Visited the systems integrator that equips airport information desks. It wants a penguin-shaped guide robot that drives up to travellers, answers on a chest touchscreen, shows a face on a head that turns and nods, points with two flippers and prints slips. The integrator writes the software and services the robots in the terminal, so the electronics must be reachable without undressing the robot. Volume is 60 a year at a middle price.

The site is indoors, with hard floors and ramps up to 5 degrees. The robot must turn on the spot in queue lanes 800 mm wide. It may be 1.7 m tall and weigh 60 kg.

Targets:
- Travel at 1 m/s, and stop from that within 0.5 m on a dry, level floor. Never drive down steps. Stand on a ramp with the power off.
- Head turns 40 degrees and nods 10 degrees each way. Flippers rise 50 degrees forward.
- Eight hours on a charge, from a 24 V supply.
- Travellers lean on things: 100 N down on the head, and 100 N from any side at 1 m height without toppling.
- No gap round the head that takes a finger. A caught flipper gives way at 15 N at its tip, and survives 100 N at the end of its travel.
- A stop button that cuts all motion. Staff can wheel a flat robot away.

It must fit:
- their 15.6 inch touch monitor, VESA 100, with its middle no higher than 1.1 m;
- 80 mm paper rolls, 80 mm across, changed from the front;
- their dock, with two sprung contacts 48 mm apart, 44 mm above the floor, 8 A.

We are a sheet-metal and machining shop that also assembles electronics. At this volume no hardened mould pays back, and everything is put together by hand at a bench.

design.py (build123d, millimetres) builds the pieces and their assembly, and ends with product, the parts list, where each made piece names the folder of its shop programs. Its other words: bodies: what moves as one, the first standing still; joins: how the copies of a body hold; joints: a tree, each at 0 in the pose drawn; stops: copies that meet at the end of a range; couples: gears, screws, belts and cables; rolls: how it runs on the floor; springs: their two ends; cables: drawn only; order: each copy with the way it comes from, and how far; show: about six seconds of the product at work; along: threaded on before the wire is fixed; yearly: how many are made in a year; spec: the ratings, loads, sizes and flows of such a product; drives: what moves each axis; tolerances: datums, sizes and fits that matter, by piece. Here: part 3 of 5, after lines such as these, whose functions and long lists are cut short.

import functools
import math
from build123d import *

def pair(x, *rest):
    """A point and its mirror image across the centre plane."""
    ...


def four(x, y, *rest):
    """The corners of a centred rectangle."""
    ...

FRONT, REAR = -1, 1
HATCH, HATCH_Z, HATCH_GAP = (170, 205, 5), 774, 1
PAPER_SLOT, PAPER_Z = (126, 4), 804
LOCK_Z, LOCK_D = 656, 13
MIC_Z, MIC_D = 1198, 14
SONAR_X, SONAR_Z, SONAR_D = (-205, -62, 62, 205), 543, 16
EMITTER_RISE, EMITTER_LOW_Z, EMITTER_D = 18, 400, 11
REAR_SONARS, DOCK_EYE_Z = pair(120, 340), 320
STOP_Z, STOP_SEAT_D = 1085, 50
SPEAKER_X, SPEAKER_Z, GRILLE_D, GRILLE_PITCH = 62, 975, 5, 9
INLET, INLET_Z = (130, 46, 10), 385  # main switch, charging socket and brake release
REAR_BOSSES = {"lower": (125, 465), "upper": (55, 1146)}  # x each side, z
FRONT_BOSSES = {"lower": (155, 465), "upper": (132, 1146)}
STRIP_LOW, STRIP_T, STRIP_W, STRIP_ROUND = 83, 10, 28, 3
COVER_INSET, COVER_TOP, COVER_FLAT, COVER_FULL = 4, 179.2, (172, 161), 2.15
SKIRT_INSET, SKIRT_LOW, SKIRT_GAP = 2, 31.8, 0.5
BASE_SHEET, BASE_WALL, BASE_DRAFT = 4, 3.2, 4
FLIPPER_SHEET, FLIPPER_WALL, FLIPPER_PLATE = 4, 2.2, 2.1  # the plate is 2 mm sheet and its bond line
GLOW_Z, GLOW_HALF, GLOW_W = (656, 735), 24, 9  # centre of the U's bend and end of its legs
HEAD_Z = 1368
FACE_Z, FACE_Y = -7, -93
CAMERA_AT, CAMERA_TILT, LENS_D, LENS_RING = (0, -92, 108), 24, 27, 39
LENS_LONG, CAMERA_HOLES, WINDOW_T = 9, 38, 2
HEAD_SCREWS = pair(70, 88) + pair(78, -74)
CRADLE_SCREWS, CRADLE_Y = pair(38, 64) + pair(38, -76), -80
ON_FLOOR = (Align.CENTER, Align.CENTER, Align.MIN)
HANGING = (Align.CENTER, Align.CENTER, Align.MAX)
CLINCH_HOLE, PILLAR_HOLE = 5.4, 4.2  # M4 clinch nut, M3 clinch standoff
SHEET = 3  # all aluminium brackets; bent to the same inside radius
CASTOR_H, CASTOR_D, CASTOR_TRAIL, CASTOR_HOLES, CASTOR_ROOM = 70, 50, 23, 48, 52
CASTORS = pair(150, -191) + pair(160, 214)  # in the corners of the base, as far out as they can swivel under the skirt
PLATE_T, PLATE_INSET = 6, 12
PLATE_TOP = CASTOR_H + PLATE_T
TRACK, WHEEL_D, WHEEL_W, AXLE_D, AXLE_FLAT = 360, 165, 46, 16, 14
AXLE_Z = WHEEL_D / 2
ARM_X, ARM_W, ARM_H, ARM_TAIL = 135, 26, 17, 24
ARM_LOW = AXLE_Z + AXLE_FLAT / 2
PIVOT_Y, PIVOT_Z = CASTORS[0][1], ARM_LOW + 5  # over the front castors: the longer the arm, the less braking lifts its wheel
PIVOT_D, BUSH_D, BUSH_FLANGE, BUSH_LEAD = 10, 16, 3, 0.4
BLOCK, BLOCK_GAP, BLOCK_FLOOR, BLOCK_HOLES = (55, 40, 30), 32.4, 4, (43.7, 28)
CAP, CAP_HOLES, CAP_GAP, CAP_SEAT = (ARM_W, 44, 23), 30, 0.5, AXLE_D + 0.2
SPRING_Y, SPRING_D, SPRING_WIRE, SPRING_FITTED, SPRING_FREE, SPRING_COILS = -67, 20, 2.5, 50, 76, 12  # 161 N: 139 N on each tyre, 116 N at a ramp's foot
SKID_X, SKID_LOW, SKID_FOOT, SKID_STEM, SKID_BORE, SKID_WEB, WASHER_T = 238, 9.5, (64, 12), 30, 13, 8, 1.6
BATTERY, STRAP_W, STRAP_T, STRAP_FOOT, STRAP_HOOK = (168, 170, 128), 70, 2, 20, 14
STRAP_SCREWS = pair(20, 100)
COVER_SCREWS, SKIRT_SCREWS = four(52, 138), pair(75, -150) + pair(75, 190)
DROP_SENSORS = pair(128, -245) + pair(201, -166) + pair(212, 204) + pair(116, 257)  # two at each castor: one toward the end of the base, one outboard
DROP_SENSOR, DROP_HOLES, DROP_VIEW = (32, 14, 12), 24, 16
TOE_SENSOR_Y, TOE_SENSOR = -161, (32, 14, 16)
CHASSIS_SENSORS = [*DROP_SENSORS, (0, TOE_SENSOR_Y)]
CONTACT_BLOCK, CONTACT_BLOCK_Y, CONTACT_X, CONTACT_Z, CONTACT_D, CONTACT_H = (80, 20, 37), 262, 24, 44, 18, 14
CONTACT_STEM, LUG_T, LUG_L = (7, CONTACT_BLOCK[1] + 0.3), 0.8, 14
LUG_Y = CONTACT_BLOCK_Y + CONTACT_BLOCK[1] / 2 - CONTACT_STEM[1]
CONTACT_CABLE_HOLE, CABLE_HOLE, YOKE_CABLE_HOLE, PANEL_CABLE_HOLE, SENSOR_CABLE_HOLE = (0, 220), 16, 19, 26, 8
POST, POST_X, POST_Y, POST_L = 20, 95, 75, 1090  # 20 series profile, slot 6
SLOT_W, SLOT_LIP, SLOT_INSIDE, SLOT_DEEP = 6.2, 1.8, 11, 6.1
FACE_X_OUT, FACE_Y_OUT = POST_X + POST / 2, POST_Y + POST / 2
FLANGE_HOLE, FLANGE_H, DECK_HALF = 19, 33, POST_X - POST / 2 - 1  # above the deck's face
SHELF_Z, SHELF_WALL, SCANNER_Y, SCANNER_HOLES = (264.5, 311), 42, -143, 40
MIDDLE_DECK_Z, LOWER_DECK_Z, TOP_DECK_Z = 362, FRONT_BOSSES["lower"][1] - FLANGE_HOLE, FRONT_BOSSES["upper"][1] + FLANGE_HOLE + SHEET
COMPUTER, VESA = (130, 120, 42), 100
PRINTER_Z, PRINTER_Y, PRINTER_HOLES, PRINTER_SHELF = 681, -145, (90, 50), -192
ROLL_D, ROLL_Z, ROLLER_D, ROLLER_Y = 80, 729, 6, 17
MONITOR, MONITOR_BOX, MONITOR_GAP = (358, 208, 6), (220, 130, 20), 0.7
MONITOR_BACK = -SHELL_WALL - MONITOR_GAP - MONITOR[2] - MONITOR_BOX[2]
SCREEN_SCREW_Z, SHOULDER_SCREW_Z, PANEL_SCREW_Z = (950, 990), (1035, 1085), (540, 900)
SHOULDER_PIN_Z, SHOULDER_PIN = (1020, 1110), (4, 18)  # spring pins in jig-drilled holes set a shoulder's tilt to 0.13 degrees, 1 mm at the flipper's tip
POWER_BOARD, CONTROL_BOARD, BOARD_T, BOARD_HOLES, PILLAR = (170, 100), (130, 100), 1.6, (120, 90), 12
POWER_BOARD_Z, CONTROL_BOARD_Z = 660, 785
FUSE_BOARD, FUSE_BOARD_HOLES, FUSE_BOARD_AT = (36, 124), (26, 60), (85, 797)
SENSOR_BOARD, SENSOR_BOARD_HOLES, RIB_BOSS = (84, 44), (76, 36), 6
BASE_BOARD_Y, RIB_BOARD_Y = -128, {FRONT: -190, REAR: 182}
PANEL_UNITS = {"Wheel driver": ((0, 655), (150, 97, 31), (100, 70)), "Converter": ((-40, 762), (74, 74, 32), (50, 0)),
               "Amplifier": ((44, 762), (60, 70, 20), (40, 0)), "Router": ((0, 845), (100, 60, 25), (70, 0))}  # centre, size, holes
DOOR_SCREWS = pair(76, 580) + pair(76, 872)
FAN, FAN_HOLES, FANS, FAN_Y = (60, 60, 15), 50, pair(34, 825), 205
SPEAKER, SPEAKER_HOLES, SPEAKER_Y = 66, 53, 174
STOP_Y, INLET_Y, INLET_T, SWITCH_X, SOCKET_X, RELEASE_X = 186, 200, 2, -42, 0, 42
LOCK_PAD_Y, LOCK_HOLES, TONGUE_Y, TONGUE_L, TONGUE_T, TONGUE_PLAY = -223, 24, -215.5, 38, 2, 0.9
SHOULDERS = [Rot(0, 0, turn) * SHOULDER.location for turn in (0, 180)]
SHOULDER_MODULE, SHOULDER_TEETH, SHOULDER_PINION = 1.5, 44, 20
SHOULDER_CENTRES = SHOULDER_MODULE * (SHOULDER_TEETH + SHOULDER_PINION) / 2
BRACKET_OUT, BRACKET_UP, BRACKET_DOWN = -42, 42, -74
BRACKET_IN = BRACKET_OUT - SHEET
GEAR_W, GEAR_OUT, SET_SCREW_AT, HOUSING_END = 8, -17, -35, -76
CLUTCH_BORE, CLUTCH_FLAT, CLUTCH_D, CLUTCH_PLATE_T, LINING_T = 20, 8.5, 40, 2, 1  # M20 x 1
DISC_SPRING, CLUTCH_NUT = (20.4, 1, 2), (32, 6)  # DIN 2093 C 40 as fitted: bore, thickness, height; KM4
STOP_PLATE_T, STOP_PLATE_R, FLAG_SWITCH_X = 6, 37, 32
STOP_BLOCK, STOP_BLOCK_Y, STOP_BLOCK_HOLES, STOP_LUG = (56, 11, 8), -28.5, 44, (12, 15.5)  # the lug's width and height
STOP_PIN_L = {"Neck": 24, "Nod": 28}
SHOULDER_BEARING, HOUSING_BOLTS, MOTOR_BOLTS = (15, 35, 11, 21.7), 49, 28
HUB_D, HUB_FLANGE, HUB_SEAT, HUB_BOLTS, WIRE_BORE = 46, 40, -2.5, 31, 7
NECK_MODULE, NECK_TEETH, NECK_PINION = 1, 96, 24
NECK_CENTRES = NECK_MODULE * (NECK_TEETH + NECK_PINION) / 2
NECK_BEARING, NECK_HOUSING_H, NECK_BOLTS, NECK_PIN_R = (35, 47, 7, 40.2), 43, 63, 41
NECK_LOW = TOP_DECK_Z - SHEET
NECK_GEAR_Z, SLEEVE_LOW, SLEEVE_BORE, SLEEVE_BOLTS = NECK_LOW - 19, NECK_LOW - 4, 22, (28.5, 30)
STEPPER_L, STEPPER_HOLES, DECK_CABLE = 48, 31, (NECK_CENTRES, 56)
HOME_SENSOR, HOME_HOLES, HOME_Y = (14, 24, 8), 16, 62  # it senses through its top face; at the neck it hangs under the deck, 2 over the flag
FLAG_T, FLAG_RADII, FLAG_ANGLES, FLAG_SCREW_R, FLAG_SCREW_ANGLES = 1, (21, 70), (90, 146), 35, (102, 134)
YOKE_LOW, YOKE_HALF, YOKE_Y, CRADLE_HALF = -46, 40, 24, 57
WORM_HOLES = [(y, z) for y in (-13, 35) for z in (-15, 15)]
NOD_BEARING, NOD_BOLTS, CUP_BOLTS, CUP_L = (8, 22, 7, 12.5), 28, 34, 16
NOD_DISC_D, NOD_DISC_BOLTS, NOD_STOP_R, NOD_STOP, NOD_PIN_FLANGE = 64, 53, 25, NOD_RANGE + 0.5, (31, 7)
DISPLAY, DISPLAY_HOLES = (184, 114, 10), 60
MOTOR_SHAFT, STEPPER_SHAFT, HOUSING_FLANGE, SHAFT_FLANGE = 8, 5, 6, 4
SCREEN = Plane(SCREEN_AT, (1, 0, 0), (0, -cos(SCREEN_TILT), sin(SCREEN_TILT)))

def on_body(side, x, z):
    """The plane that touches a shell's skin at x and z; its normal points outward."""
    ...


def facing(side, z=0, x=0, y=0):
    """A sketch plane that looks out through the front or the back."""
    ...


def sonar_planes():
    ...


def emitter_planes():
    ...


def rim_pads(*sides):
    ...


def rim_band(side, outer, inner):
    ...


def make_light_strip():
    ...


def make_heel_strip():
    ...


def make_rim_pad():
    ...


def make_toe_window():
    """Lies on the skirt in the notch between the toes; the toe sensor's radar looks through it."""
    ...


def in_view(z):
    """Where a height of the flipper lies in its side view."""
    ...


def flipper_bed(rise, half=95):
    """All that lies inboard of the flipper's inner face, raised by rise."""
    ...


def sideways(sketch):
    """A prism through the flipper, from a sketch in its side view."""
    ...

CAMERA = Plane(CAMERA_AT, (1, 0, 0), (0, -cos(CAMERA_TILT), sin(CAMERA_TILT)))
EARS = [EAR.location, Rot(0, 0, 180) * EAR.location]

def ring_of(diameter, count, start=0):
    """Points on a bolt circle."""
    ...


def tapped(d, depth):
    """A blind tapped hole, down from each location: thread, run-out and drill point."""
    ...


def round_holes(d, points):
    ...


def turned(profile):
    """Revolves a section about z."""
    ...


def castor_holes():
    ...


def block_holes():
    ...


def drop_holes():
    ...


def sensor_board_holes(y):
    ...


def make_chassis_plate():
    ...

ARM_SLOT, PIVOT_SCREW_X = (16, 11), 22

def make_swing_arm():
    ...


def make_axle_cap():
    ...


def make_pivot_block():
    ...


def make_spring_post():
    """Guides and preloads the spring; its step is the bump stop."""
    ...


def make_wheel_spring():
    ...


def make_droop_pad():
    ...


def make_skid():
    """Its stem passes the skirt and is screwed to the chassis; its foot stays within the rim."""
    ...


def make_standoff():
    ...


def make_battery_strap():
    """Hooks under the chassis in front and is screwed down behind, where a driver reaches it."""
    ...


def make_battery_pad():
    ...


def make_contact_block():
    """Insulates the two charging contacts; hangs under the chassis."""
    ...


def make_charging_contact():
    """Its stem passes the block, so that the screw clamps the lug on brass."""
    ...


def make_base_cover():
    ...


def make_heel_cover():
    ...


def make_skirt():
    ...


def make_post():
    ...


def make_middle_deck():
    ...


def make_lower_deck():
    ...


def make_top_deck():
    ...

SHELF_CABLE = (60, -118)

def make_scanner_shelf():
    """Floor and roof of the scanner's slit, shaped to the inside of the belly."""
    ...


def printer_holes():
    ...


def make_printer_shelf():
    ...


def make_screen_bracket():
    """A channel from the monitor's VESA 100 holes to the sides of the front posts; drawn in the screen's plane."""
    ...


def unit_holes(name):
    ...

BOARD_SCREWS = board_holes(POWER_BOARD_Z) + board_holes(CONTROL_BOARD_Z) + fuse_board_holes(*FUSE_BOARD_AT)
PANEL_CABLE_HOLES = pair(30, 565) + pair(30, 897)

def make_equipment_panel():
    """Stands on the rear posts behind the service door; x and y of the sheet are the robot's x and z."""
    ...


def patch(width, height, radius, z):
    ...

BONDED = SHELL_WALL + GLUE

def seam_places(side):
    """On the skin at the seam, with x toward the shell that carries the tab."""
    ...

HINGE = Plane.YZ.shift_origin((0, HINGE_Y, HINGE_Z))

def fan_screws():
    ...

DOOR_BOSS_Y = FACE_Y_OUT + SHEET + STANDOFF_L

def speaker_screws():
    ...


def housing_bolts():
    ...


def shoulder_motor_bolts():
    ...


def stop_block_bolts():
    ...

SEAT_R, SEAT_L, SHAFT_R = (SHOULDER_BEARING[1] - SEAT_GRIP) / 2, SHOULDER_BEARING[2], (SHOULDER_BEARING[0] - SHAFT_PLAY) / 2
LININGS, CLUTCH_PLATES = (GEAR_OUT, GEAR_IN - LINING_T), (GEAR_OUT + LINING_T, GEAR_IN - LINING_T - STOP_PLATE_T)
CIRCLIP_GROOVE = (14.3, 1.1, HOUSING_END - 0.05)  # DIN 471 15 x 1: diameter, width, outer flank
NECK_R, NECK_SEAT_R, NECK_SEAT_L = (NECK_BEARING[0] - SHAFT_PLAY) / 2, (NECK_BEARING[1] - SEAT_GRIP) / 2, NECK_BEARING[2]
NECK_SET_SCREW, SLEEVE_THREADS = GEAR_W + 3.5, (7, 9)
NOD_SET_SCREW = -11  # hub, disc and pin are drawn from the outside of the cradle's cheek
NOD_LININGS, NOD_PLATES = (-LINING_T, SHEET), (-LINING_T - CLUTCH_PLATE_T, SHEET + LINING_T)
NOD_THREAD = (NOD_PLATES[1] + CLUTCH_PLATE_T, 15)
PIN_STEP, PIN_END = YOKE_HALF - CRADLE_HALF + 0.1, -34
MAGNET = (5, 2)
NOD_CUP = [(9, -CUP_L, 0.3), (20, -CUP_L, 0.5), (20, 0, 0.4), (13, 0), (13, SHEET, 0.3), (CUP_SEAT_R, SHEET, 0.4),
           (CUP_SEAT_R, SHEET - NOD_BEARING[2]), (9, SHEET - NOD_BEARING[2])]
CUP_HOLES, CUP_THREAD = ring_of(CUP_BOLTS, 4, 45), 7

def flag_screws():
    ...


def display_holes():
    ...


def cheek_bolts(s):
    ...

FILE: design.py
def make_nod_cup():
    """Seats the nod bearing in the yoke, and carries the angle sensor on its back."""
    with BuildPart() as cup:
        turned(NOD_CUP)
        with Locations(*CUP_HOLES[::2], *[Pos(x, y, -CUP_L) * Rot(180, 0, 0) for x, y in CUP_HOLES[1::2]]):
            tapped(3, CUP_THREAD)
    return cup.part


# ---------------------------------------------------------------- standard parts

def socket(across, top, depth):
    with BuildSketch(Plane.XY.offset(top), mode=Mode.PRIVATE) as key:
        RegularPolygon(across / 2, 6, major_radius=False)
    extrude(key.sketch, amount=-depth, mode=Mode.SUBTRACT)


@functools.cache
def cap_screw(d, length):
    """ISO 4762."""
    head, key = {3: (5.5, 2.5), 4: (7, 3), 5: (8.5, 4), 6: (10, 5)}[d]
    with BuildPart() as screw:
        turned([(0, -length), (d / 2, -length, 0.12 * d), (d / 2, 0), (head / 2, 0), (head / 2, d, 0.08 * d), (0, d)])
        socket(key, d, 0.55 * d)
    return screw.part


@functools.cache
def button_screw(d, length):
    """ISO 7380."""
    with BuildPart() as screw:
        turned([(0, -length), (d / 2, -length, 0.12 * d), (d / 2, 0), (0.95 * d, 0), (0.95 * d, 0.08 * d), (0.8 * d, 0.3 * d), (0.45 * d, 0.55 * d), (0, 0.55 * d)])
        socket({3: 2, 4: 2.5, 5: 3}[d], 0.55 * d, 0.33 * d)
    return screw.part


@functools.cache
def tapping_screw(d, length):
    with BuildPart() as screw:
        turned([(0, -length), (0.1 * d, -length), (d / 2, 0.8 * d - length), (d / 2, 0), (0.95 * d, 0), (0.95 * d, 0.48 * d), (0.62 * d, 0.83 * d), (0, 0.83 * d)])
        with Locations(Pos(0, 0, 0.83 * d), Location((0, 0, 0.83 * d), (0, 0, 90))):
            Box(d, 0.2 * d, 0.45 * d, align=HANGING, mode=Mode.SUBTRACT)
    return screw.part


@functools.cache
def set_screw(d, length):
    """ISO 4026."""
    with BuildPart() as screw:
        turned([(0, -length), (d / 2, -length, 0.12 * d), (d / 2, 0), (0, 0)])
        socket({3: 1.5, 4: 2, 5: 2.5}[d], 0, 2)
    return screw.part


@functools.cache
def dowel(d, length):
    """ISO 2338 and ISO 8734."""
    return ring([(0, 0), (d / 2, 0, d / 10), (d / 2, length, d / 10), (0, length)])


def spring_pin(d, length):
    """ISO 8752, as fitted; hangs from z = 0."""
    with BuildPart() as pin:
        Cylinder(d / 2, length, align=HANGING)
        chamfer(pin.edges().filter_by(GeomType.CIRCLE), 0.1 * d)
        Hole(0.3 * d)
        Box(0.12 * d, d, length, align=(Align.CENTER, Align.MAX, Align.MAX), mode=Mode.SUBTRACT)
    return pin.part


def ring(profile):
    with BuildPart() as part:
        turned(profile)
    return part.part


def inner_ring(bearing):
    bore, _, width, land = bearing
    return ring([(bore / 2, 0, 0.3), (land / 2, 0), (land / 2, width), (bore / 2, width, 0.3)])


def outer_ring(bearing):
    _, outside, width, land = bearing
    return ring([(land / 2 + 0.05, 0), (outside / 2, 0, 0.3), (outside / 2, width, 0.3), (land / 2 + 0.05, width)])


def grommet(hole, sheet):
    """A nylon snap bushing; its head lies on z = 0, its barb behind the sheet."""
    r = hole / 2
    return ring([(r - 1, 1.2, 0.4), (r + 1.2, 1.2, 0.4), (r + 1.2, 0), (r - 0.05, 0), (r - 0.05, -sheet - 0.1), (r + 0.4, -sheet - 0.1), (r - 0.4, -sheet - 3), (r - 1, -sheet - 3)])


def make_sensor_grommet():
    r = SENSOR_CABLE_HOLE / 2
    return ring([(r - 1.5, 1.5), (r + 1.5, 1.5, 0.5), (r + 1.5, 0), (r + 0.1, 0), (r + 0.1, 0.5 - PLATE_T, 0.5), (r - 1.5, 0.5 - PLATE_T)])


def make_skid_washer():
    """ISO 7089, M6."""
    return ring([(3.2, 0), (6, 0), (6, WASHER_T), (3.2, WASHER_T)])


def make_contact_lug():
    with BuildPart() as lug:
        with BuildSketch():
            Circle(5)
            Rectangle(5.6, LUG_L, align=(Align.CENTER, Align.MIN))
            Circle(4.3 / 2, mode=Mode.SUBTRACT)
        extrude(amount=LUG_T)
    return lug.part


def make_clutch_lining():
    r = CLUTCH_BORE / 2 + 0.1
    return ring([(r, 0), (CLUTCH_D / 2, 0), (CLUTCH_D / 2, LINING_T), (r, LINING_T)])


def make_clutch_spring():
    """Hangs from z = 0, its rim on the plate."""
    (bore, t, high), r = DISC_SPRING, CLUTCH_D / 2
    return ring([(bore / 2, -high), (bore / 2 + 1, -high), (r, -t), (r, 0), (r - 1, 0), (bore / 2, t - high)])


def make_clutch_nut():
    """KM4; hangs from z = 0."""
    d, high = CLUTCH_NUT
    with BuildPart() as nut:
        turned([(CLUTCH_BORE / 2, -high), (d / 2, -high), (d / 2, -1.5), (13, 0), (CLUTCH_BORE / 2, 0)])
        with PolarLocations(d / 2, 4):
            Box(4, 4, 3 * high, mode=Mode.SUBTRACT)
    return nut.part


def make_slot_nut():
    """Origin on the post's face; the slot runs along x. Its sprung ball bears on the slot's floor and keeps it where it is put."""
    rib, low = SLOT_W / 2 - 0.15, -SLOT_LIP - 3.2
    with BuildPart() as nut:
        with BuildSketch(Plane.YZ):
            half = [(rib, 1 - SLOT_LIP), (rib, -SLOT_LIP), (5, -SLOT_LIP), (5, -3.4), (3.4, low)]
            Polygon(*half[::-1], *((-y, z) for y, z in half), align=None)
        extrude(amount=8, both=True)
        Hole(2.5)
        with Locations((5.5, 0, 1.5 - SLOT_DEEP)):
            Sphere(1.5)
    return nut.part


def make_clinch_nut():
    return ring([(2, -0.9), (CLINCH_HOLE / 2, -0.9), (CLINCH_HOLE / 2, 0), (3.95, 0), (3.95, 2), (2, 2)])


def make_board_pillar():
    return ring([(1.5, 0), (PILLAR_HOLE / 2, 0), (PILLAR_HOLE / 2, PILLAR), (1.5, PILLAR)])


SKIRT_PILLAR = round(CASTOR_H - SKIRT_LOW - BASE_WALL)


def make_skirt_pillar():
    with BuildPart() as pillar:
        with BuildSketch():
            RegularPolygon(3.5, 6, major_radius=False)
        extrude(amount=SKIRT_PILLAR)
        Cylinder(2, PLATE_T, align=HANGING)
        with Locations((0, 0, SKIRT_PILLAR)):
            Hole(2, 8)
    return pillar.part


def make_pivot_bush():
    return ring([(PIVOT_D / 2 + 0.02, -7, 0.4), (BUSH_D / 2, -7, 0.4), (BUSH_D / 2, 0), (11, 0), (11, BUSH_FLANGE), (PIVOT_D / 2 + 0.02, BUSH_FLANGE, 0.4)])


def make_circlip():
    with BuildPart() as clip:
        with BuildSketch():
            with Locations((0, 0.4)):
                Circle(CIRCLIP_GROOVE[0] / 2 + 1.8)
            with Locations(*pair(3.3, -8.3)):
                Circle(1.7)
            Circle(CIRCLIP_GROOVE[0] / 2, mode=Mode.SUBTRACT)
            Rectangle(3.3, 12, align=(Align.CENTER, Align.MAX), mode=Mode.SUBTRACT)
        extrude(amount=1)
    return clip.part


def make_magnet():
    return ring([(0, 0), (MAGNET[0] / 2, 0, 0.2), (MAGNET[0] / 2, MAGNET[1], 0.2), (0, MAGNET[1])])


# ---------------------------------------------------------------- bought units, drawn to their outer sizes

def make_castor_plate():
    with BuildPart() as plate:
        with BuildSketch():
            RectangleRounded(60, 60, 5)
            round_holes(6.2, four(CASTOR_HOLES / 2, CASTOR_HOLES / 2))
        extrude(amount=-2)
        turned([(0, -2), (14.4, -2), (18.4, -5.6), (4, -5.6), (4, -12.2), (5.8, -12.2), (3.6, -14), (0, -14)])  # upper race and king pin
    return plate.part


CASTOR_AXLE = Location((-CASTOR_TRAIL, 0, CASTOR_D / 2 - CASTOR_H), (90, 0, 0))


def make_castor_fork():
    with BuildPart() as fork:
        with BuildSketch(Plane.XZ):
            Polygon((20, -10), (-20, -10), (-31, -44), (-28, -52), (-18, -52), (20, -18), align=None)
        extrude(amount=14.5, both=True)
        with Locations((0, 0, -12)):
            Box(80, 25, 60, align=HANGING, mode=Mode.SUBTRACT)
        turned([(0, -10), (20, -10), (18.4, -6), (0, -6)])  # lower race
        Cylinder(4.1, 30, mode=Mode.SUBTRACT)
        with Locations(CASTOR_AXLE):
            Cylinder(3, 36)
    return fork.part


def make_castor_wheel():
    half = [(3.1, 12.3), (7.4, 12.3), (7.4, 4), (16.5, 4), (16.5, 10), (CASTOR_D / 2, 10, 3)]
    return ring([*half, *((r, -z, *c) for r, z, *c in half[::-1])])


def make_hub_stator():
    """The flatted axle of a 6.5 inch hub motor, with the stator on it; z points outward."""
    end = ARM_X - ARM_W / 2 - 6 - TRACK / 2
    with BuildPart() as stator:
        turned([(0, end), (AXLE_D / 2, end, 0.8), (AXLE_D / 2, -7), (56, -7), (56, 19), (AXLE_D / 2, 19), (AXLE_D / 2, 20), (0, 20)])
        with Locations(*[(0, s * (AXLE_FLAT / 2 + 2), end) for s in (1, -1)]):
            Box(AXLE_D, 4, ARM_W + 10, align=ON_FLOOR, mode=Mode.SUBTRACT)
    return stator.part


def make_hub_rotor():
    w, bore = WHEEL_W / 2, AXLE_D / 2 + 0.05
    return ring([(40.5, -w), (67, 3 - w), (67, w - 3), (30, w), (0, w), (0, 20.5), (bore, 20.5), (bore, 19.3), (56.6, 19.3), (56.6, -7.3), (bore, -7.3),
                 (bore, -10), (40.5, -10)])


def make_hub_brake():
    """Sits on the axle in the hub's inner side; its springs clamp the hub when the current fails."""
    return ring([(AXLE_D / 2, -WHEEL_W / 2), (40, -WHEEL_W / 2, 1), (40, -10.3), (AXLE_D / 2, -10.3)])


def make_hub_tyre():
    with BuildPart() as tyre:
        Cylinder(WHEEL_D / 2, WHEEL_W - 2)
        fillet(tyre.edges().filter_by(GeomType.CIRCLE), 12)
        Hole(67)
    return tyre.part


def make_battery():
    with BuildPart() as pack:
        Box(*BATTERY, align=ON_FLOOR)
        fillet(pack.edges().group_by(Axis.Z)[-1], 4)
    return pack.part


def boxed_unit(size, holes, d, depth=6, fins=0):
    """An electronics case that stands on z = 0 with tapped holes in its floor, and cooling fins on top."""
    with BuildPart() as unit:
        Box(*size, align=ON_FLOOR)
        fillet(unit.edges().filter_by(Axis.Z), 2)
        with Locations(*holes):
            Cylinder(d / 2, depth, align=ON_FLOOR, mode=Mode.SUBTRACT)
        if fins:
            with Locations((0, 0, size[2])):
                with GridLocations(size[0] / (2 * fins + 4), 1, fins, 1):
                    Box(size[0] / (4 * fins + 8), size[1], 8, align=HANGING, mode=Mode.SUBTRACT)
    return unit.part


def own_holes(name):
    (x, z), *_ = PANEL_UNITS[name]
    return [(u - x, v - z) for u, v in unit_holes(name)]


def panel_unit(name, fins=0):
    return boxed_unit(PANEL_UNITS[name][1], own_holes(name), 3, fins=fins)


def make_drop_sensor():
    return boxed_unit(DROP_SENSOR, pair(DROP_HOLES / 2, 0), 3, 7)


def make_toe_sensor():
    return boxed_unit(TOE_SENSOR, pair(DROP_HOLES / 2, 0), 3, 7)


HOME_SENSOR_HOLES = [(0, HOME_HOLES / 2), (0, -HOME_HOLES / 2)]


def make_home_sensor():
    return boxed_unit(HOME_SENSOR, HOME_SENSOR_HOLES, 3, 4)


SCANNER_BASE, SCANNER_HEAD = (70, 21), (64, 19)


def make_scanner():
    (base, low), (head, high) = SCANNER_BASE, SCANNER_HEAD
    with BuildPart() as scanner:
        turned([(0, 0), (base / 2, 0), (base / 2, low, 1.5), (head / 2, low), (head / 2, low + high, 3), (0, low + high)])
        with GridLocations(SCANNER_HOLES, SCANNER_HOLES, 2, 2):
            Cylinder(1.5, 6, align=ON_FLOOR, mode=Mode.SUBTRACT)
    return scanner.part


def make_monitor_panel():
    with BuildPart() as panel:
        with Locations((0, 0, MONITOR_BACK + MONITOR_BOX[2])):
            Box(*MONITOR, align=ON_FLOOR)
    return panel.part


def make_monitor_case():
    return boxed_unit(MONITOR_BOX, four(VESA / 2, VESA / 2), 4)  # VESA 100


PRINTER_HEAD, PRINTER_HEAD_Y = (112, 85, 54), -17
ROLL_AXIS = Plane.YZ.shift_origin((0, 0, ROLL_Z - PRINTER_Z))
ROLLER_DROP = math.sqrt(((ROLL_D + ROLLER_D) / 2) ** 2 - ROLLER_Y ** 2)


def make_printer():
    """A kiosk printer on its stand: foot, two cheeks, two rollers that the roll is laid on from the front, print head with cutter and chute."""
    slot = PAPER_Z - PRINTER_Z
    with BuildPart() as printer:
        Box(PRINTER_HEAD[0], 76, 6, align=ON_FLOOR)
        with GridLocations(*PRINTER_HOLES, 2, 2):
            Hole(2)
        with Locations(*pair(ROLL_D / 2 + 2.5, 0, 0)):
            Box(3, 2 * ROLLER_Y + ROLLER_D + 2, slot, align=ON_FLOOR)
        with Locations(*[ROLL_AXIS * Pos(*at) for at in pair(ROLLER_Y, -ROLLER_DROP)]):
            Cylinder(ROLLER_D / 2, ROLL_D + 4)
        with Locations((0, PRINTER_HEAD_Y, slot + 2)):
            Box(*PRINTER_HEAD)
        with Locations((0, PRINTER_HEAD_Y - PRINTER_HEAD[1] / 2 - 10, slot)):
            Box(PAPER_SLOT[0] - 14, 22, 9)
            Box(PAPER_SLOT[0] - 20, 22, 1.5, mode=Mode.SUBTRACT)
    return printer.part

def make_paper_roll():
    return ring([(6.35, -ROLL_D / 2), (ROLL_D / 2, -ROLL_D / 2), (ROLL_D / 2, ROLL_D / 2), (6.35, ROLL_D / 2)])


def make_fan():
    with BuildPart() as fan:
        with BuildSketch():
            RectangleRounded(FAN[0], FAN[1], 4)
            Circle(FAN[0] / 2 - 1.5, mode=Mode.SUBTRACT)
            round_holes(4.3, four(FAN_HOLES / 2, FAN_HOLES / 2))
            Circle(14.5)
        extrude(amount=-FAN[2])
        with PolarLocations(21, 3, 90):
            Box(17, 3, 2.4, align=HANGING)
        with PolarLocations(20, 7):
            with Locations((0, 0, -9)):
                Box(14.5, 14, 0.9, rotation=(35, 0, 0))
    return fan.part


def make_speaker():
    with BuildPart() as speaker:
        with BuildSketch():
            RectangleRounded(SPEAKER, SPEAKER, 6)
            round_holes(3.6, four(SPEAKER_HOLES / 2, SPEAKER_HOLES / 2))
        extrude(amount=-2)
        turned([(0, -2), (30, -2), (16, -21), (22.5, -21), (22.5, -35), (0, -35)])
        Cone(9, 27, 12, align=HANGING, mode=Mode.SUBTRACT)
    return speaker.part


def make_stop_body():
    return ring([(0, -16), (11, -16), (11, 0), (14.75, 0), (14.75, 11, 1), (8.05, 11), (8.05, -3), (0, -3)])


def make_stop_head():
    return ring([(0, 2), (8, 2), (8, 20), (20, 20, 1), (20, 33), (12, 38), (0, 39)])


def make_stop_nut():
    return ring([(11, -9), (14.5, -9, 0.5), (14.5, -3), (11, -3)])


def make_stop_contacts():
    with BuildPart() as contacts:
        with Locations((0, 0, -16)):
            Box(28, 32, 31, align=HANGING)
    return contacts.part


RELEASE_BLOCKS, RELEASE_DEPTH = (9.8, 40, 25), 45


def make_release_head():
    """Bezel and barrel of the key switch; a lug lies in the panel's notch."""
    with BuildPart() as head:
        turned([(0, -2), (8, -2), (8, -16), (11, -16), (11, 0), (15, 0), (15, 9, 1.5), (9.65, 9), (9.65, 2), (0, 2)])
        with Locations((0, 11.5, 0)):
            Box(3, 2.4, 1.6, align=HANGING)
    return head.part


def make_release_lock():
    """With the key drawn out, which it allows only while the brakes are not released."""
    with BuildPart() as lock:
        turned([(0, 2), (9.5, 2), (9.5, 10.5, 0.6), (0, 10.5)])
        with Locations(Location((0, 0, 10.5), (0, 0, 45))):
            Box(2, 8, 6, align=HANGING, mode=Mode.SUBTRACT)
    return lock.part


def make_release_nut():
    return ring([(11, -INLET_T - 5), (14.3, -INLET_T - 5, 0.5), (14.3, -INLET_T), (11, -INLET_T)])


def make_release_contacts():
    """Two contact blocks on a carrier that is clamped on the barrel."""
    with BuildPart() as contacts:
        with Locations((0, 0, -12)):
            Box(30, 34, 8, align=HANGING)
            Cylinder(11, 4, align=HANGING, mode=Mode.SUBTRACT)
        with Locations(*pair(10, 0, -RELEASE_DEPTH)):
            Box(*RELEASE_BLOCKS, align=ON_FLOOR)
    return contacts.part


def make_main_switch():
    return ring([(0, -17), (11.5, -17), (11.5, -6), (12, -2.05), (11.5, -2.05), (11.5, 0), (13, 0), (13, 2.2, 0.8), (9.6, 2.2), (9, 4.5), (0, 5.5)])


def make_charge_socket():
    return ring([(0, -9.5), (8, -9.5), (8, -4.5), (9.5, -4.5), (9.5, -2), (8, -2), (8, 9.5), (6.6, 9.5), (6.6, 0), (0, 0)])


def make_socket_nut():
    with BuildPart() as nut:
        with BuildSketch():
            RegularPolygon(9, 6, major_radius=False)
            Circle(8, mode=Mode.SUBTRACT)
        extrude(amount=2)
    return nut.part


SENSOR_L = 14


def make_sonar():
    r = SONAR_D / 2
    return ring([(0, -SENSOR_L), (r, -SENSOR_L), (r, 0.2, 0.4), (r - 1.5, 0.2), (r - 1.5, -0.6), (0, -0.6)])


def make_emitter():
    """A lens on a small board, which is bonded to the inside of the shell."""
    r = EMITTER_D / 2
    with BuildPart() as emitter:
        turned([(0, -SENSOR_L), (r, -SENSOR_L), (r, 0), (r / 2, 1), (0, 1.3)])
        with Locations((0, 4, -BONDED)):
            Box(15, 22, BOARD_T, align=HANGING)
    return emitter.part


def make_microphone():
    r = MIC_D / 2
    return ring([(0, -SENSOR_L), (16, -SENSOR_L), (16, -9), (r, -9), (r, -0.3, 0.5), (0, -0.3)])


def make_lock_case():
    with BuildPart() as case:
        with BuildSketch():
            SlotOverall(LOCK_HOLES + 10, LOCK_D + 3)
            round_holes(3.2, pair(LOCK_HOLES / 2, 0))
        extrude(amount=-2)
        turned([(0, -7.3), (LOCK_D / 2, -7.3), (LOCK_D / 2, 13.8, 0.6), (0, 13.8)])
        Hole(4.55)
    return case.part


def make_lock_plug():
    back = LOCK_PAD_Y - TONGUE_Y
    with BuildPart() as plug:
        turned([(0, back), (4.5, back), (4.5, 13.9), (5.2, 13.9), (5.2, 15, 0.5), (0, 15)])
        with BuildSketch(Plane.XY.offset(back)):
            with Locations((0, TONGUE_L / 2 - 3)):
                SlotOverall(TONGUE_L + 6, 12, rotation=90)
        extrude(amount=-TONGUE_T)
    return plug.part


def rim_leds(side):
    band = rim_band(side, STRIP_W + 0.1, STRIP_W + 2)
    with BuildPart() as tape:
        extrude(band, amount=STRIP_T - 2, dir=(0, 0, 1))
    return tape.part


def make_flipper_leds():
    layer = flipper_bed(FLIPPER_PLATE + 2.5, 90) - flipper_bed(FLIPPER_PLATE)
    outline = sideways(patch(2 * GLOW_HALF - GLOW_W - 4, GLOW_Z[1] - GLOW_Z[0], 2, in_view(sum(GLOW_Z) / 2 - 4)))
    with BuildPart() as tape:
        add(layer)
        add(outline, mode=Mode.INTERSECT)
    return tape.part


def flatted_shaft(d, low, high, flat, length):
    """A motor's shaft along z, with its flat toward +x."""
    with BuildPart() as shaft:
        turned([(0, low), (d / 2 - 0.01, low), (d / 2 - 0.01, high, 0.3), (0, high)])
        with Locations((flat - d / 2, 0, high)):
            Box(d, d, length, align=(Align.MIN, Align.CENTER, Align.MAX), mode=Mode.SUBTRACT)
    return shaft.part


GEAR_MOTOR_L = 110.5


def make_flipper_motor():
    """36 mm planetary gear motor with its encoder."""
    with BuildPart() as motor:
        turned([(0, -GEAR_MOTOR_L), (16.1, -GEAR_MOTOR_L), (16.1, -96.5), (17.9, -96.5, 1), (17.9, -39.5), (18, -39.5), (18, 0, 0.4), (11, 0), (11, 2.5), (4.1, 2.5), (4.1, -7), (0, -7)])
        with Locations(*ring_of(MOTOR_BOLTS, 4, 45)):
            Hole(1.5, 7)
    return motor.part


def make_stepper():
    """NEMA 17."""
    with BuildPart() as motor:
        Box(42.3, 42.3, STEPPER_L, align=HANGING)
        chamfer(motor.edges().filter_by(Axis.Z), 4.5)
        Cylinder(11, 2, align=ON_FLOOR)
        Cylinder(2.6, 14, mode=Mode.SUBTRACT)
        with GridLocations(STEPPER_HOLES, STEPPER_HOLES, 2, 2):
            Hole(1.5, 4.5)
    return motor.part


WORM_BOX, WORM_END, WORM_CAN = (58, 40, 33), 18, (31.5, 52)


def make_nod_motor():
    """Worm gear motor; the can lies toward +x."""
    with BuildPart() as motor:
        with Locations((WORM_BOX[0] / 2 - WORM_END, 0, 0)):
            Box(*WORM_BOX, align=HANGING)
        fillet(motor.edges().filter_by(Axis.Z), 3)
        with Locations(Plane.YZ.shift_origin((0, 0, -WORM_BOX[2] / 2)).offset(WORM_BOX[0] - WORM_END)):
            Cylinder(WORM_CAN[0] / 2, WORM_CAN[1], align=ON_FLOOR)
        Cylinder(6.5, 1, align=ON_FLOOR)
        Hole(4.05)
        with Locations(*WORM_HOLES):
            Hole(2, 6)
    return motor.part


def make_angle_sensor():
    with BuildPart() as sensor:
        with BuildSketch():
            Circle(20)
            round_holes(3.2, CUP_HOLES[1::2])
        extrude(amount=-BOARD_T)
        Box(5, 4, 1, align=ON_FLOOR)
        with Locations((0, 0, -BOARD_T)):
            Box(12, 8, 4, align=HANGING)
    return sensor.part


def make_face_display():
    return boxed_unit(DISPLAY, four(DISPLAY_HOLES / 2, DISPLAY_HOLES / 2), 3)


def make_camera():
    with BuildPart() as camera:
        with BuildSketch(Plane.XY.offset(-LENS_LONG)):
            RectangleRounded(CAMERA_HOLES + 8, 30, 3)
            round_holes(3.2, pair(CAMERA_HOLES / 2, 0))
        extrude(amount=-BOARD_T)
        turned([(0, -LENS_LONG), (LENS_D / 2, -LENS_LONG), (LENS_D / 2, 1.5, 0.6), (7, 1.5), (6, 0.5), (0, 1.2)])
        with Locations((0, 0, -LENS_LONG - BOARD_T)):
            Box(14, 8, 5, align=HANGING)
    return camera.part


# ---------------------------------------------------------------- where each copy stands (+x is the robot's left)

UP, DOWN, AHEAD, ASTERN, LEFT, RIGHT = (0, 0, 1), (0, 0, -1), (0, -1, 0), (0, 1, 0), (1, 0, 0), (-1, 0, 0)
HERE, OVER, HALF_TURN = Location(), Rot(180, 0, 0), Rot(0, 0, 180)
SIDES = [HERE, HALF_TURN]
PINIONS = [s * Pos(0, -SHOULDER_CENTRES) * Rot(0, 0, 180 / SHOULDER_PINION) for s in SHOULDERS]
IN_HEAD = Pos(0, 0, HEAD_Z)
NECK_PINION_AT = Pos(NECK_CENTRES, 0, NECK_GEAR_Z) * Rot(0, 0, 180 / NECK_PINION)
NOD_ENDS = [IN_HEAD * side * Plane((CRADLE_HALF + SHEET, 0, 0), UP, LEFT).location for side in SIDES]
NOD_CUP_AT = IN_HEAD * Plane((-YOKE_HALF, 0, 0), UP, RIGHT).location
PANEL_Y = FACE_Y_OUT + SHEET
BOARD_Y = FACE_Y_OUT + PILLAR


def standing(points, z):
    return [Pos(x, y, z) for x, y in points]


def hanging(points, z):
    return [Pos(x, y, z) * OVER for x, y in points]


def looking(side, points, y):
    """Places at (x, z) in the plane y, with their z toward the front or the back."""
    return [facing(side, z, x, side * y).location for x, z in points]


def within(frames, places):
    return [frame * place for frame in frames for place in places]


def radial(frame, r, z):
    return frame * Plane((r, 0, z), ASTERN, LEFT).location


def on_posts(sides, heights_):
    """Places on the outer faces of the front or rear posts, with x along the slot."""
    return [Plane((x, side * FACE_Y_OUT, z), UP, (0, side, 0)).location for side in sides for z in heights_ for x in (POST_X, -POST_X)]


BOTH = (FRONT, REAR)
FRAME_FIXINGS = {
    "floor": on_posts([FRONT], [SHELF_Z[0] + FLANGE_HOLE]), "roof": on_posts([FRONT], [SHELF_Z[1] + FLANGE_HOLE]),
    "middle": on_posts(BOTH, [MIDDLE_DECK_Z + FLANGE_HOLE]), "lower": on_posts(BOTH, [LOWER_DECK_Z + FLANGE_HOLE]),
    "printer": on_posts([FRONT], [PRINTER_Z + FLANGE_HOLE]), "panel": on_posts([REAR], PANEL_SCREW_Z),
    "screen": [Plane((s * FACE_X_OUT, -POST_Y, z), UP, (s, 0, 0)).location for s in (1, -1) for z in SCREEN_SCREW_Z],
    "shoulders": on_posts(BOTH, SHOULDER_SCREW_Z), "top": on_posts(BOTH, [NECK_LOW - FLANGE_HOLE])}
SLOT_NUTS = [place for places in FRAME_FIXINGS.values() for place in places]
CASTOR_PLACES = [Pos(x, y, CASTOR_H) * Rot(0, 0, -90) for x, y in CASTORS]
WHEELS = [side * Plane((TRACK / 2, 0, AXLE_Z), ASTERN, LEFT).location for side in SIDES]
PIVOTS = [Plane((s * ARM_X, PIVOT_Y, PIVOT_Z), ASTERN, LEFT).location for s in (1, -1)]
LOCK_AT = facing(FRONT, LOCK_Z, y=-LOCK_PAD_Y).location
STOP_AT = facing(REAR, STOP_Z, y=STOP_Y).location
SOCKET_AT = facing(REAR, INLET_Z, SOCKET_X, INLET_Y).location
RELEASE_AT = facing(REAR, INLET_Z, RELEASE_X, INLET_Y).location
SKID_SEATS = hanging(pair(SKID_X, 0), CASTOR_H - SKID_WEB)
SCANNER_SCREWS = [(x, SCANNER_Y + y) for x, y in four(SCANNER_HOLES / 2, SCANNER_HOLES / 2)]
RIB_BOARD_Z = FRONT_BOSSES["lower"][1] + 1.5 + RIB_BOSS
SENSOR_BOARDS = {"base": Pos(0, BASE_BOARD_Y, CASTOR_H + PILLAR), "front": Pos(0, RIB_BOARD_Y[FRONT], RIB_BOARD_Z), "rear": Pos(0, RIB_BOARD_Y[REAR], RIB_BOARD_Z)}
FLAG_SWITCHES = [place * Pos(-s * FLAG_SWITCH_X, STOP_LUG[0] / 2, BRACKET_OUT) for place, s in zip(SHOULDERS, (1, -1))]
CLUTCH_SEATS = [*within(SHOULDERS, [Pos(0, 0, CLUTCH_PLATES[1])]), NOD_ENDS[0] * Pos(0, 0, NOD_THREAD[0]) * OVER]  # under the disc springs
HOME_SWITCHES = [Plane((0, HOME_Y, NECK_LOW), ASTERN, DOWN).location, *FLAG_SWITCHES]

PLACES = {
    "Chassis plate": [Pos(0, 0, CASTOR_H)],
    "Castor plate": CASTOR_PLACES, "Castor fork": CASTOR_PLACES, "Castor wheel": within(CASTOR_PLACES, [CASTOR_AXLE]),
    "Castor screw": hanging(castor_holes(), CASTOR_H - 2),
    "Pivot block": standing(pair(ARM_X, PIVOT_Y), PLATE_TOP), "Pivot block screw": standing(block_holes(), PLATE_TOP + BLOCK[2]),
    "Pivot pin": within(PIVOTS, [Pos(0, 0, -BLOCK[0] / 2)]), "Swing arm": PIVOTS,
    "Pivot set screw": standing([(s * ARM_X + PIVOT_SCREW_X, PIVOT_Y) for s in (1, -1)], PIVOT_Z + PIVOT_D / 2 + 5),
    "Pivot bush": within(PIVOTS, [Pos(0, 0, ARM_W / 2), OVER * Pos(0, 0, ARM_W / 2)]),
    **dict.fromkeys(("Hub motor stator", "Hub motor brake", "Hub motor rotor", "Hub motor tyre"), WHEELS),
    "Axle cap": standing(pair(ARM_X, 0), ARM_LOW - CAP_GAP),
    "Axle cap screw": hanging([(x, s * CAP_HOLES / 2) for x in (ARM_X, -ARM_X) for s in (1, -1)], ARM_LOW - CAP_GAP - CAP[2]),
    "Droop pad": standing(pair(ARM_X, SPRING_Y), PLATE_TOP), "Wheel spring": standing(pair(ARM_X, SPRING_Y), ARM_LOW + ARM_H),
    "Spring post": standing(pair(ARM_X, SPRING_Y), PLATE_TOP), "Spring post screw": hanging(pair(ARM_X, SPRING_Y), CASTOR_H),
    "Drop sensor": hanging(DROP_SENSORS, CASTOR_H), "Drop sensor screw": standing(drop_holes(), PLATE_TOP),
    "Toe sensor": hanging([(0, TOE_SENSOR_Y)], CASTOR_H), "Toe window": [HERE],
    "Contact block": [Pos(0, CONTACT_BLOCK_Y, CASTOR_H)], "Contact block screw": standing(pair(CONTACT_X / 2, CONTACT_BLOCK_Y), PLATE_TOP),
    "Charging contact": looking(REAR, pair(CONTACT_X, CONTACT_Z), CONTACT_BLOCK_Y + CONTACT_BLOCK[1] / 2),
    "Contact lug": looking(FRONT, pair(CONTACT_X, CONTACT_Z), LUG_Y), "Contact screw": looking(FRONT, pair(CONTACT_X, CONTACT_Z), LUG_Y - LUG_T),
    "Battery": [Pos(0, 0, PLATE_TOP)], "Battery pad": [Pos(0, 0, PLATE_TOP + BATTERY[2])],
    "Battery strap": [Pos(0, 0, PLATE_TOP)], "Strap screw": standing(STRAP_SCREWS, PLATE_TOP + STRAP_T),
    "Standoff": standing(COVER_SCREWS, PLATE_TOP) + looking(REAR, DOOR_SCREWS, PANEL_Y),
    "Standoff screw": hanging(COVER_SCREWS, CASTOR_H), "Cover screw": standing(COVER_SCREWS, COVER_TOP),
    "Base cover": [HERE], "Light strip": [Pos(0, 0, STRIP_LOW)], "Base LED tape": [Pos(0, 0, STRIP_LOW + 1)],
    "Heel cover": [HERE], "Heel strip": [Pos(0, 0, STRIP_LOW)], "Heel LED tape": [Pos(0, 0, STRIP_LOW + 1)],
    "Rim pad": standing(rim_pads(*BOTH), PLATE_TOP), "Rim screw": hanging(rim_pads(*BOTH), CASTOR_H),
    "Skirt": [HERE], "Skirt pillar": hanging(SKIRT_SCREWS, CASTOR_H), "Skirt screw": hanging(SKIRT_SCREWS, SKIRT_LOW),
    "Skid": standing(pair(SKID_X, 0), SKID_LOW), "Skid washer": SKID_SEATS, "Skid screw": within(SKID_SEATS, [Pos(0, 0, WASHER_T)]),
    "Post": standing(four(POST_X, POST_Y), PLATE_TOP), "Post screw": hanging(four(POST_X, POST_Y), CASTOR_H),
    "Slot nut": SLOT_NUTS, "Frame screw": within(SLOT_NUTS, [Pos(0, 0, SHEET)]),
    "Scanner shelf": [Pos(0, 0, z) for z in SHELF_Z], "Laser scanner": hanging([(0, SCANNER_Y)], SHELF_Z[1] - SHEET),
    "Scanner screw": standing(SCANNER_SCREWS, SHELF_Z[1]),
    "Middle deck": [Pos(0, 0, MIDDLE_DECK_Z)], "Lower deck": [Pos(0, 0, LOWER_DECK_Z)], "Top deck": [Pos(0, 0, NECK_LOW)],
    "Computer": [Pos(0, 0, MIDDLE_DECK_Z), Pos(0, 0, LOWER_DECK_Z)],
    "Computer screw": [p for z in (MIDDLE_DECK_Z, LOWER_DECK_Z) for p in hanging(four(VESA / 2, VESA / 2), z - SHEET)],
    "Clinch nut": looking(FRONT, [p for x, z in REAR_BOSSES.values() for p in pair(x, z)], FACE_Y_OUT),
    "Printer shelf": [Pos(0, 0, PRINTER_Z)], "Printer": [Pos(0, PRINTER_Y, PRINTER_Z)], "Printer screw": hanging(printer_holes(), PRINTER_Z - SHEET),
    "Paper roll": [Pos(0, PRINTER_Y, PRINTER_Z) * ROLL_AXIS.location],
    "Screen bracket": [SCREEN.location], "Monitor panel": [SCREEN.location], "Monitor case": [SCREEN.offset(MONITOR_BACK).location],
    "Monitor screw": within([SCREEN.location], hanging(four(VESA / 2, VESA / 2), MONITOR_BACK - SHEET)),
    "Equipment panel": looking(FRONT, [(0, 0)], PANEL_Y),
    **{name: looking(FRONT, [unit[0]], FACE_Y_OUT) for name, unit in PANEL_UNITS.items()},
    "Unit screw": looking(REAR, [p for name in PANEL_UNITS for p in unit_holes(name)], PANEL_Y),
    "Board pillar": looking(REAR, BOARD_SCREWS, FACE_Y_OUT) + standing(sensor_board_holes(BASE_BOARD_Y), CASTOR_H),
    "Board screw": looking(REAR, BOARD_SCREWS, BOARD_Y + BOARD_T) + standing(sensor_board_holes(BASE_BOARD_Y), CASTOR_H + PILLAR + BOARD_T),
    "Sensor board": list(SENSOR_BOARDS.values()), "Rib screw": [p for y in RIB_BOARD_Y.values() for p in standing(sensor_board_holes(y), RIB_BOARD_Z + BOARD_T)],
    "Power board": looking(REAR, [(0, POWER_BOARD_Z)], BOARD_Y), "Control board": looking(REAR, [(0, CONTROL_BOARD_Z)], BOARD_Y),
    "Fuse board": looking(REAR, [FUSE_BOARD_AT], BOARD_Y), "Door standoff screw": looking(FRONT, DOOR_SCREWS, FACE_Y_OUT),
    "Shoulder bracket": SHOULDERS, "Shoulder housing": SHOULDERS, "Shoulder shaft": SHOULDERS, "Shoulder gear": SHOULDERS,
    "Shoulder housing screw": within(SHOULDERS, standing(housing_bolts(), BRACKET_OUT)),
    **dict.fromkeys(("Shoulder bearing inner", "Shoulder bearing outer"), within(SHOULDERS, [Pos(0, 0, BRACKET_OUT - SEAT_L), Pos(0, 0, HOUSING_END)])),
    "Shoulder circlip": within(SHOULDERS, [Pos(0, 0, CIRCLIP_GROOVE[2] - 1)]),
    "Shoulder pin": within(on_posts(BOTH, SHOULDER_PIN_Z), [Pos(0, 0, SHEET)]), "Stop plate": within(SHOULDERS, [Pos(0, 0, CLUTCH_PLATES[1])]),
    "Stop block": within(SHOULDERS, [Pos(0, STOP_BLOCK_Y, BRACKET_OUT)]), "Stop block screw": within(SHOULDERS, hanging(stop_block_bolts(), BRACKET_IN)),
    "Clutch plate": within(SHOULDERS, [Pos(0, 0, CLUTCH_PLATES[0])]) + [NOD_ENDS[0] * Pos(0, 0, z) for z in NOD_PLATES],
    "Clutch lining": within(SHOULDERS, [Pos(0, 0, z) for z in LININGS]) + [NOD_ENDS[0] * Pos(0, 0, z) for z in NOD_LININGS],
    "Clutch spring": CLUTCH_SEATS, "Clutch nut": within(CLUTCH_SEATS, [Pos(0, 0, -DISC_SPRING[2])]),
    "Flipper motor": within(SHOULDERS, [Pos(0, -SHOULDER_CENTRES, BRACKET_IN)]), "Flipper motor shaft": within(PINIONS, [Pos(0, 0, BRACKET_IN)]),
    "Flipper motor screw": within(SHOULDERS, standing(shoulder_motor_bolts(), BRACKET_OUT)), "Shoulder pinion": PINIONS,
    "Pinion set screw": [radial(p, 8, SET_SCREW_AT) for p in PINIONS], "Nod set screw": [radial(NOD_ENDS[0], 9, NOD_SET_SCREW)],
    **dict.fromkeys(("Flipper cover", "Flipper plate", "Flipper hub", "Flipper light", "Flipper LED tape"), SIDES),
    "Flipper screw": within(SHOULDERS, hanging(ring_of(HUB_BOLTS, 4, 45), HUB_SEAT - SHAFT_FLANGE)),
    "Neck housing": [Pos(0, 0, NECK_LOW)], "Neck housing screw": hanging(ring_of(NECK_BOLTS, 4, 45), NECK_LOW),
    **dict.fromkeys(("Neck bearing inner", "Neck bearing outer"), [Pos(0, 0, NECK_LOW), Pos(0, 0, NECK_LOW + NECK_HOUSING_H - NECK_SEAT_L)]),
    "Neck sleeve": [Pos(0, 0, SLEEVE_LOW)], "Neck gear": [Pos(0, 0, NECK_GEAR_Z)], "Neck gear screw": hanging(ring_of(SLEEVE_BOLTS[0], 4, 45), NECK_GEAR_Z),
    "Neck stop pin": [Pos(-NECK_PIN_R, 0, NECK_GEAR_Z + 1)],
    "Home flag": [Pos(0, 0, NECK_GEAR_Z + GEAR_W)], "Home flag screw": standing(flag_screws(), NECK_GEAR_Z + GEAR_W + FLAG_T),
    "Neck stepper": hanging([(NECK_CENTRES, 0)], TOP_DECK_Z), "Neck stepper shaft": [NECK_PINION_AT * Pos(0, 0, TOP_DECK_Z - NECK_GEAR_Z) * OVER],
    "Stepper screw": hanging([(NECK_CENTRES + x, y) for x, y in four(STEPPER_HOLES / 2, STEPPER_HOLES / 2)], NECK_LOW),
    "Neck pinion": [NECK_PINION_AT], "Neck set screw": [radial(NECK_PINION_AT, 7, NECK_SET_SCREW)],
    "Home switch": HOME_SWITCHES, "Home switch screw": within(HOME_SWITCHES, hanging(HOME_SENSOR_HOLES, -SHEET)),
    "Neck yoke": [IN_HEAD], "Yoke screw with thread lock": standing(ring_of(SLEEVE_BOLTS[1], 4, 45), HEAD_Z + YOKE_LOW + SHEET),
    "Nod motor": [IN_HEAD * Plane.YZ.offset(YOKE_HALF).location], "Nod motor shaft": [NOD_ENDS[0] * Pos(0, 0, YOKE_HALF - CRADLE_HALF - SHEET)],
    "Nod motor screw": within([IN_HEAD * Plane.YZ.location], standing(WORM_HOLES, YOKE_HALF + SHEET)),
    "Nod cup": [NOD_CUP_AT], "Nod cup screw": within([IN_HEAD * Plane.YZ.location], hanging(CUP_HOLES[::2], -YOKE_HALF - SHEET)),
    **dict.fromkeys(("Nod bearing inner", "Nod bearing outer"), [NOD_CUP_AT * Pos(0, 0, SHEET - NOD_BEARING[2])]),
    "Nod angle sensor": [NOD_CUP_AT * Pos(0, 0, -CUP_L)], "Angle sensor screw": within([NOD_CUP_AT], hanging(CUP_HOLES[1::2], -CUP_L - BOARD_T)),
    "Head cradle": [IN_HEAD], "Nod hub": NOD_ENDS[:1], "Nod pin": NOD_ENDS[1:], "Sensor magnet": [NOD_ENDS[1] * Pos(0, 0, PIN_END)],
    "Nod disc": NOD_ENDS[:1], "Nod disc screw": within(NOD_ENDS[:1], standing(cheek_bolts(1), SHEET)),
    "Nod flange screw": within(NOD_ENDS[1:], standing(cheek_bolts(-1), NOD_PIN_FLANGE[1])),
    "Nod stop pin": [NOD_ENDS[1] * Pos(0, -NOD_STOP_R, NOD_PIN_FLANGE[1] - STOP_PIN_L["Nod"])],
    "Face display": within([IN_HEAD], looking(FRONT, [(0, FACE_Z)], CRADLE_Y)), "Display screw": within([IN_HEAD], looking(REAR, display_holes(), CRADLE_Y + SHEET)),
    "Head front": [IN_HEAD], "Head rear": [IN_HEAD], "Face bezel": [IN_HEAD], "Ear cap": within([IN_HEAD], EARS), "Face window": within([IN_HEAD], looking(FRONT, [(0, FACE_Z)], FACE_Y)),
    "Camera": [IN_HEAD * CAMERA.location], "Camera screw": within([IN_HEAD * CAMERA.location], hanging(pair(CAMERA_HOLES / 2, 0), -LENS_LONG - BOARD_T)),
    "Cradle screw": within([IN_HEAD], looking(REAR, CRADLE_SCREWS, CRADLE_Y + SHEET)), "Head screw": within([IN_HEAD], looking(REAR, HEAD_SCREWS, 3)),
    **dict.fromkeys(("Front shell", "Rear shell", "Front lower rib", "Front upper rib", "Rear lower rib", "Rear upper rib", "Hatch", "Hatch frame",
                     "Service door", "Speaker mount", "Stop seat", "Inlet panel"), [HERE]),
    "Front shell screw": looking(REAR, [p for x, z in FRONT_BOSSES.values() for p in pair(x, z)], -FACE_Y_OUT),
    "Rear shell screw with thread lock": looking(REAR, [p for x, z in REAR_BOSSES.values() for p in pair(x, z)], PANEL_Y + 4),
    "Hinge pin": [HINGE.offset(x).location for x in (HATCH[0] / 2 - 11, -HATCH[0] / 2 - 13)],
    "Hatch lock case": [LOCK_AT], "Hatch lock plug": [LOCK_AT], "Lock screw": within([LOCK_AT], hanging(pair(LOCK_HOLES / 2, 0), -2)),
    "Range sensor": [p.location for p in sonar_planes()] + [on_body(REAR, *at).location for at in REAR_SONARS],
    "Infrared emitter": [p.location for p in emitter_planes()[:-1]], "Floor sensor": [emitter_planes()[-1].location],
    "Dock receiver": [on_body(REAR, 0, DOCK_EYE_Z).location],
    "Microphone": [on_body(FRONT, 0, MIC_Z).location],
    "Door screw": looking(REAR, DOOR_SCREWS, DOOR_BOSS_Y + 4), "Fan": looking(REAR, FANS, FAN_Y), "Fan screw": looking(FRONT, fan_screws(), FAN_Y - FAN[2]),
    "Speaker": looking(REAR, pair(SPEAKER_X, SPEAKER_Z), SPEAKER_Y), "Speaker screw": looking(FRONT, speaker_screws(), SPEAKER_Y - 2),
    **dict.fromkeys(("Stop button body", "Stop button head", "Stop button nut", "Stop button contacts"), [STOP_AT]),
    **dict.fromkeys(("Brake release head", "Brake release lock", "Brake release nut", "Brake release contacts"), [RELEASE_AT]),
    "Chassis grommet": standing([CONTACT_CABLE_HOLE], PLATE_TOP), "Yoke grommet": [Pos(0, 0, HEAD_Z + YOKE_LOW + SHEET)],
    "Deck grommet": standing([SHELF_CABLE], SHELF_Z[1]) + standing([DECK_CABLE], TOP_DECK_Z),
    "Panel grommet": looking(REAR, PANEL_CABLE_HOLES, PANEL_Y), "Sensor grommet": standing(CHASSIS_SENSORS, PLATE_TOP),
    "Seam tab": seam_places(FRONT) + seam_places(REAR),
    "Main switch": looking(REAR, [(SWITCH_X, INLET_Z)], INLET_Y), "Charge socket": [SOCKET_AT], "Charge socket nut": [SOCKET_AT]}


def placed(name, piece):
    return [place * piece for place in PLACES[name]]


if __name__ == "__main__":
    assembly = Compound(children=[
        *placed("Chassis plate", make_chassis_plate()),  # Chassis plate
        *placed("Castor plate", make_castor_plate()),  # Castor plate
        *placed("Castor fork", make_castor_fork()),  # Castor fork
        *placed("Castor wheel", make_castor_wheel()),  # Castor wheel
        *placed("Castor screw", cap_screw(6, 8)),  # Castor screw
        *placed("Pivot block", make_pivot_block()),  # Pivot block
        *placed("Pivot block screw", cap_screw(5, 35)),  # Pivot block screw
        *placed("Pivot pin", dowel(10, 55)),  # Pivot pin
        *placed("Swing arm", make_swing_arm()),  # Swing arm
        *placed("Pivot set screw", set_screw(4, 5)),  # Pivot set screw
        *placed("Pivot bush", make_pivot_bush()),  # Pivot bush
        *placed("Hub motor stator", make_hub_stator()),  # Hub motor stator
        *placed("Hub motor brake", make_hub_brake()),  # Hub motor brake
        *placed("Hub motor rotor", make_hub_rotor()),  # Hub motor rotor
        *placed("Hub motor tyre", make_hub_tyre()),  # Hub motor tyre
        *placed("Axle cap", make_axle_cap()),  # Axle cap
        *placed("Axle cap screw", cap_screw(6, 35)),  # Axle cap screw
        *placed("Droop pad", make_droop_pad()),  # Droop pad
        *placed("Wheel spring", make_wheel_spring()),  # Wheel spring
        *placed("Spring post", make_spring_post()),  # Spring post
        *placed("Spring post screw", cap_screw(6, 16)),  # Spring post screw
        *placed("Drop sensor", make_drop_sensor()),  # Drop sensor
        *placed("Drop sensor screw", cap_screw(3, 12)),  # Drop sensor screw
        *placed("Toe sensor", make_toe_sensor()),  # Toe sensor
        *placed("Toe window", make_toe_window()),  # Toe window
        *placed("Contact block", make_contact_block()),  # Contact block
        *placed("Contact block screw", tapping_screw(4.2, 16)),  # Contact block screw
        *placed("Charging contact", make_charging_contact()),  # Charging contact
        *placed("Contact lug", make_contact_lug()),  # Contact lug
        *placed("Contact screw", button_screw(4, 10)),  # Contact screw
        *placed("Battery", make_battery()),  # Battery
        *placed("Battery pad", make_battery_pad()),  # Battery pad

        *placed("Battery strap", make_battery_strap()),  # Battery strap
        *placed("Strap screw", button_screw(5, 8)),  # Strap screw
        *placed("Standoff", make_standoff()),  # Standoff
        *placed("Standoff screw", cap_screw(4, 12)),  # Standoff screw
        *placed("Cover screw", button_screw(4, 10)),  # Cover screw
        *placed("Base cover", make_base_cover()),  # Base cover
        *placed("Light strip", make_light_strip()),  # Light strip
        *placed("Base LED tape", rim_leds(FRONT)),  # Base LED tape
        *placed("Heel cover", make_heel_cover()),  # Heel cover
        *placed("Heel strip", make_heel_strip()),  # Heel strip
        *placed("Heel LED tape", rim_leds(REAR)),  # Heel LED tape
        *placed("Rim pad", make_rim_pad()),  # Rim pad
        *placed("Rim screw", tapping_screw(4.2, 22)),  # Rim screw
        *placed("Skirt", make_skirt()),  # Skirt
        *placed("Skirt pillar", make_skirt_pillar()),  # Skirt pillar
        *placed("Skirt screw", button_screw(4, 10)),  # Skirt screw
        *placed("Skid", make_skid()),  # Skid
        *placed("Skid washer", make_skid_washer()),  # Skid washer
        *placed("Skid screw", cap_screw(6, 16)),  # Skid screw
        *placed("Post", make_post()),  # Post
        *placed("Post screw", cap_screw(5, 20)),  # Post screw
        *placed("Slot nut", make_slot_nut()),  # Slot nut
        *placed("Frame screw", button_screw(5, 12)),  # Frame screw
        *placed("Scanner shelf", make_scanner_shelf()),  # Scanner shelf
        *placed("Laser scanner", make_scanner()),  # Laser scanner
        *placed("Scanner screw", button_screw(3, 8)),  # Scanner screw
        *placed("Middle deck", make_middle_deck()),  # Middle deck
        *placed("Lower deck", make_lower_deck()),  # Lower deck
        *placed("Top deck", make_top_deck()),  # Top deck
        *placed("Computer", boxed_unit(COMPUTER, four(VESA / 2, VESA / 2), 4, fins=6)),  # Computer
        *placed("Computer screw", button_screw(4, 8)),  # Computer screw
        *placed("Clinch nut", make_clinch_nut()),  # Clinch nut
        *placed("Printer shelf", make_printer_shelf()),  # Printer shelf
        *placed("Printer", make_printer()),  # Printer
        *placed("Printer screw", button_screw(4, 8)),  # Printer screw
        *placed("Paper roll", make_paper_roll()),  # Paper roll
        *placed("Screen bracket", make_screen_bracket()),  # Screen bracket
        *placed("Monitor panel", make_monitor_panel()),  # Monitor panel
        *placed("Monitor case", make_monitor_case()),  # Monitor case
        *placed("Monitor screw", button_screw(4, 8)),  # Monitor screw
        *placed("Equipment panel", make_equipment_panel()),  # Equipment panel
        *placed("Wheel driver", panel_unit("Wheel driver", 8)),  # Wheel driver
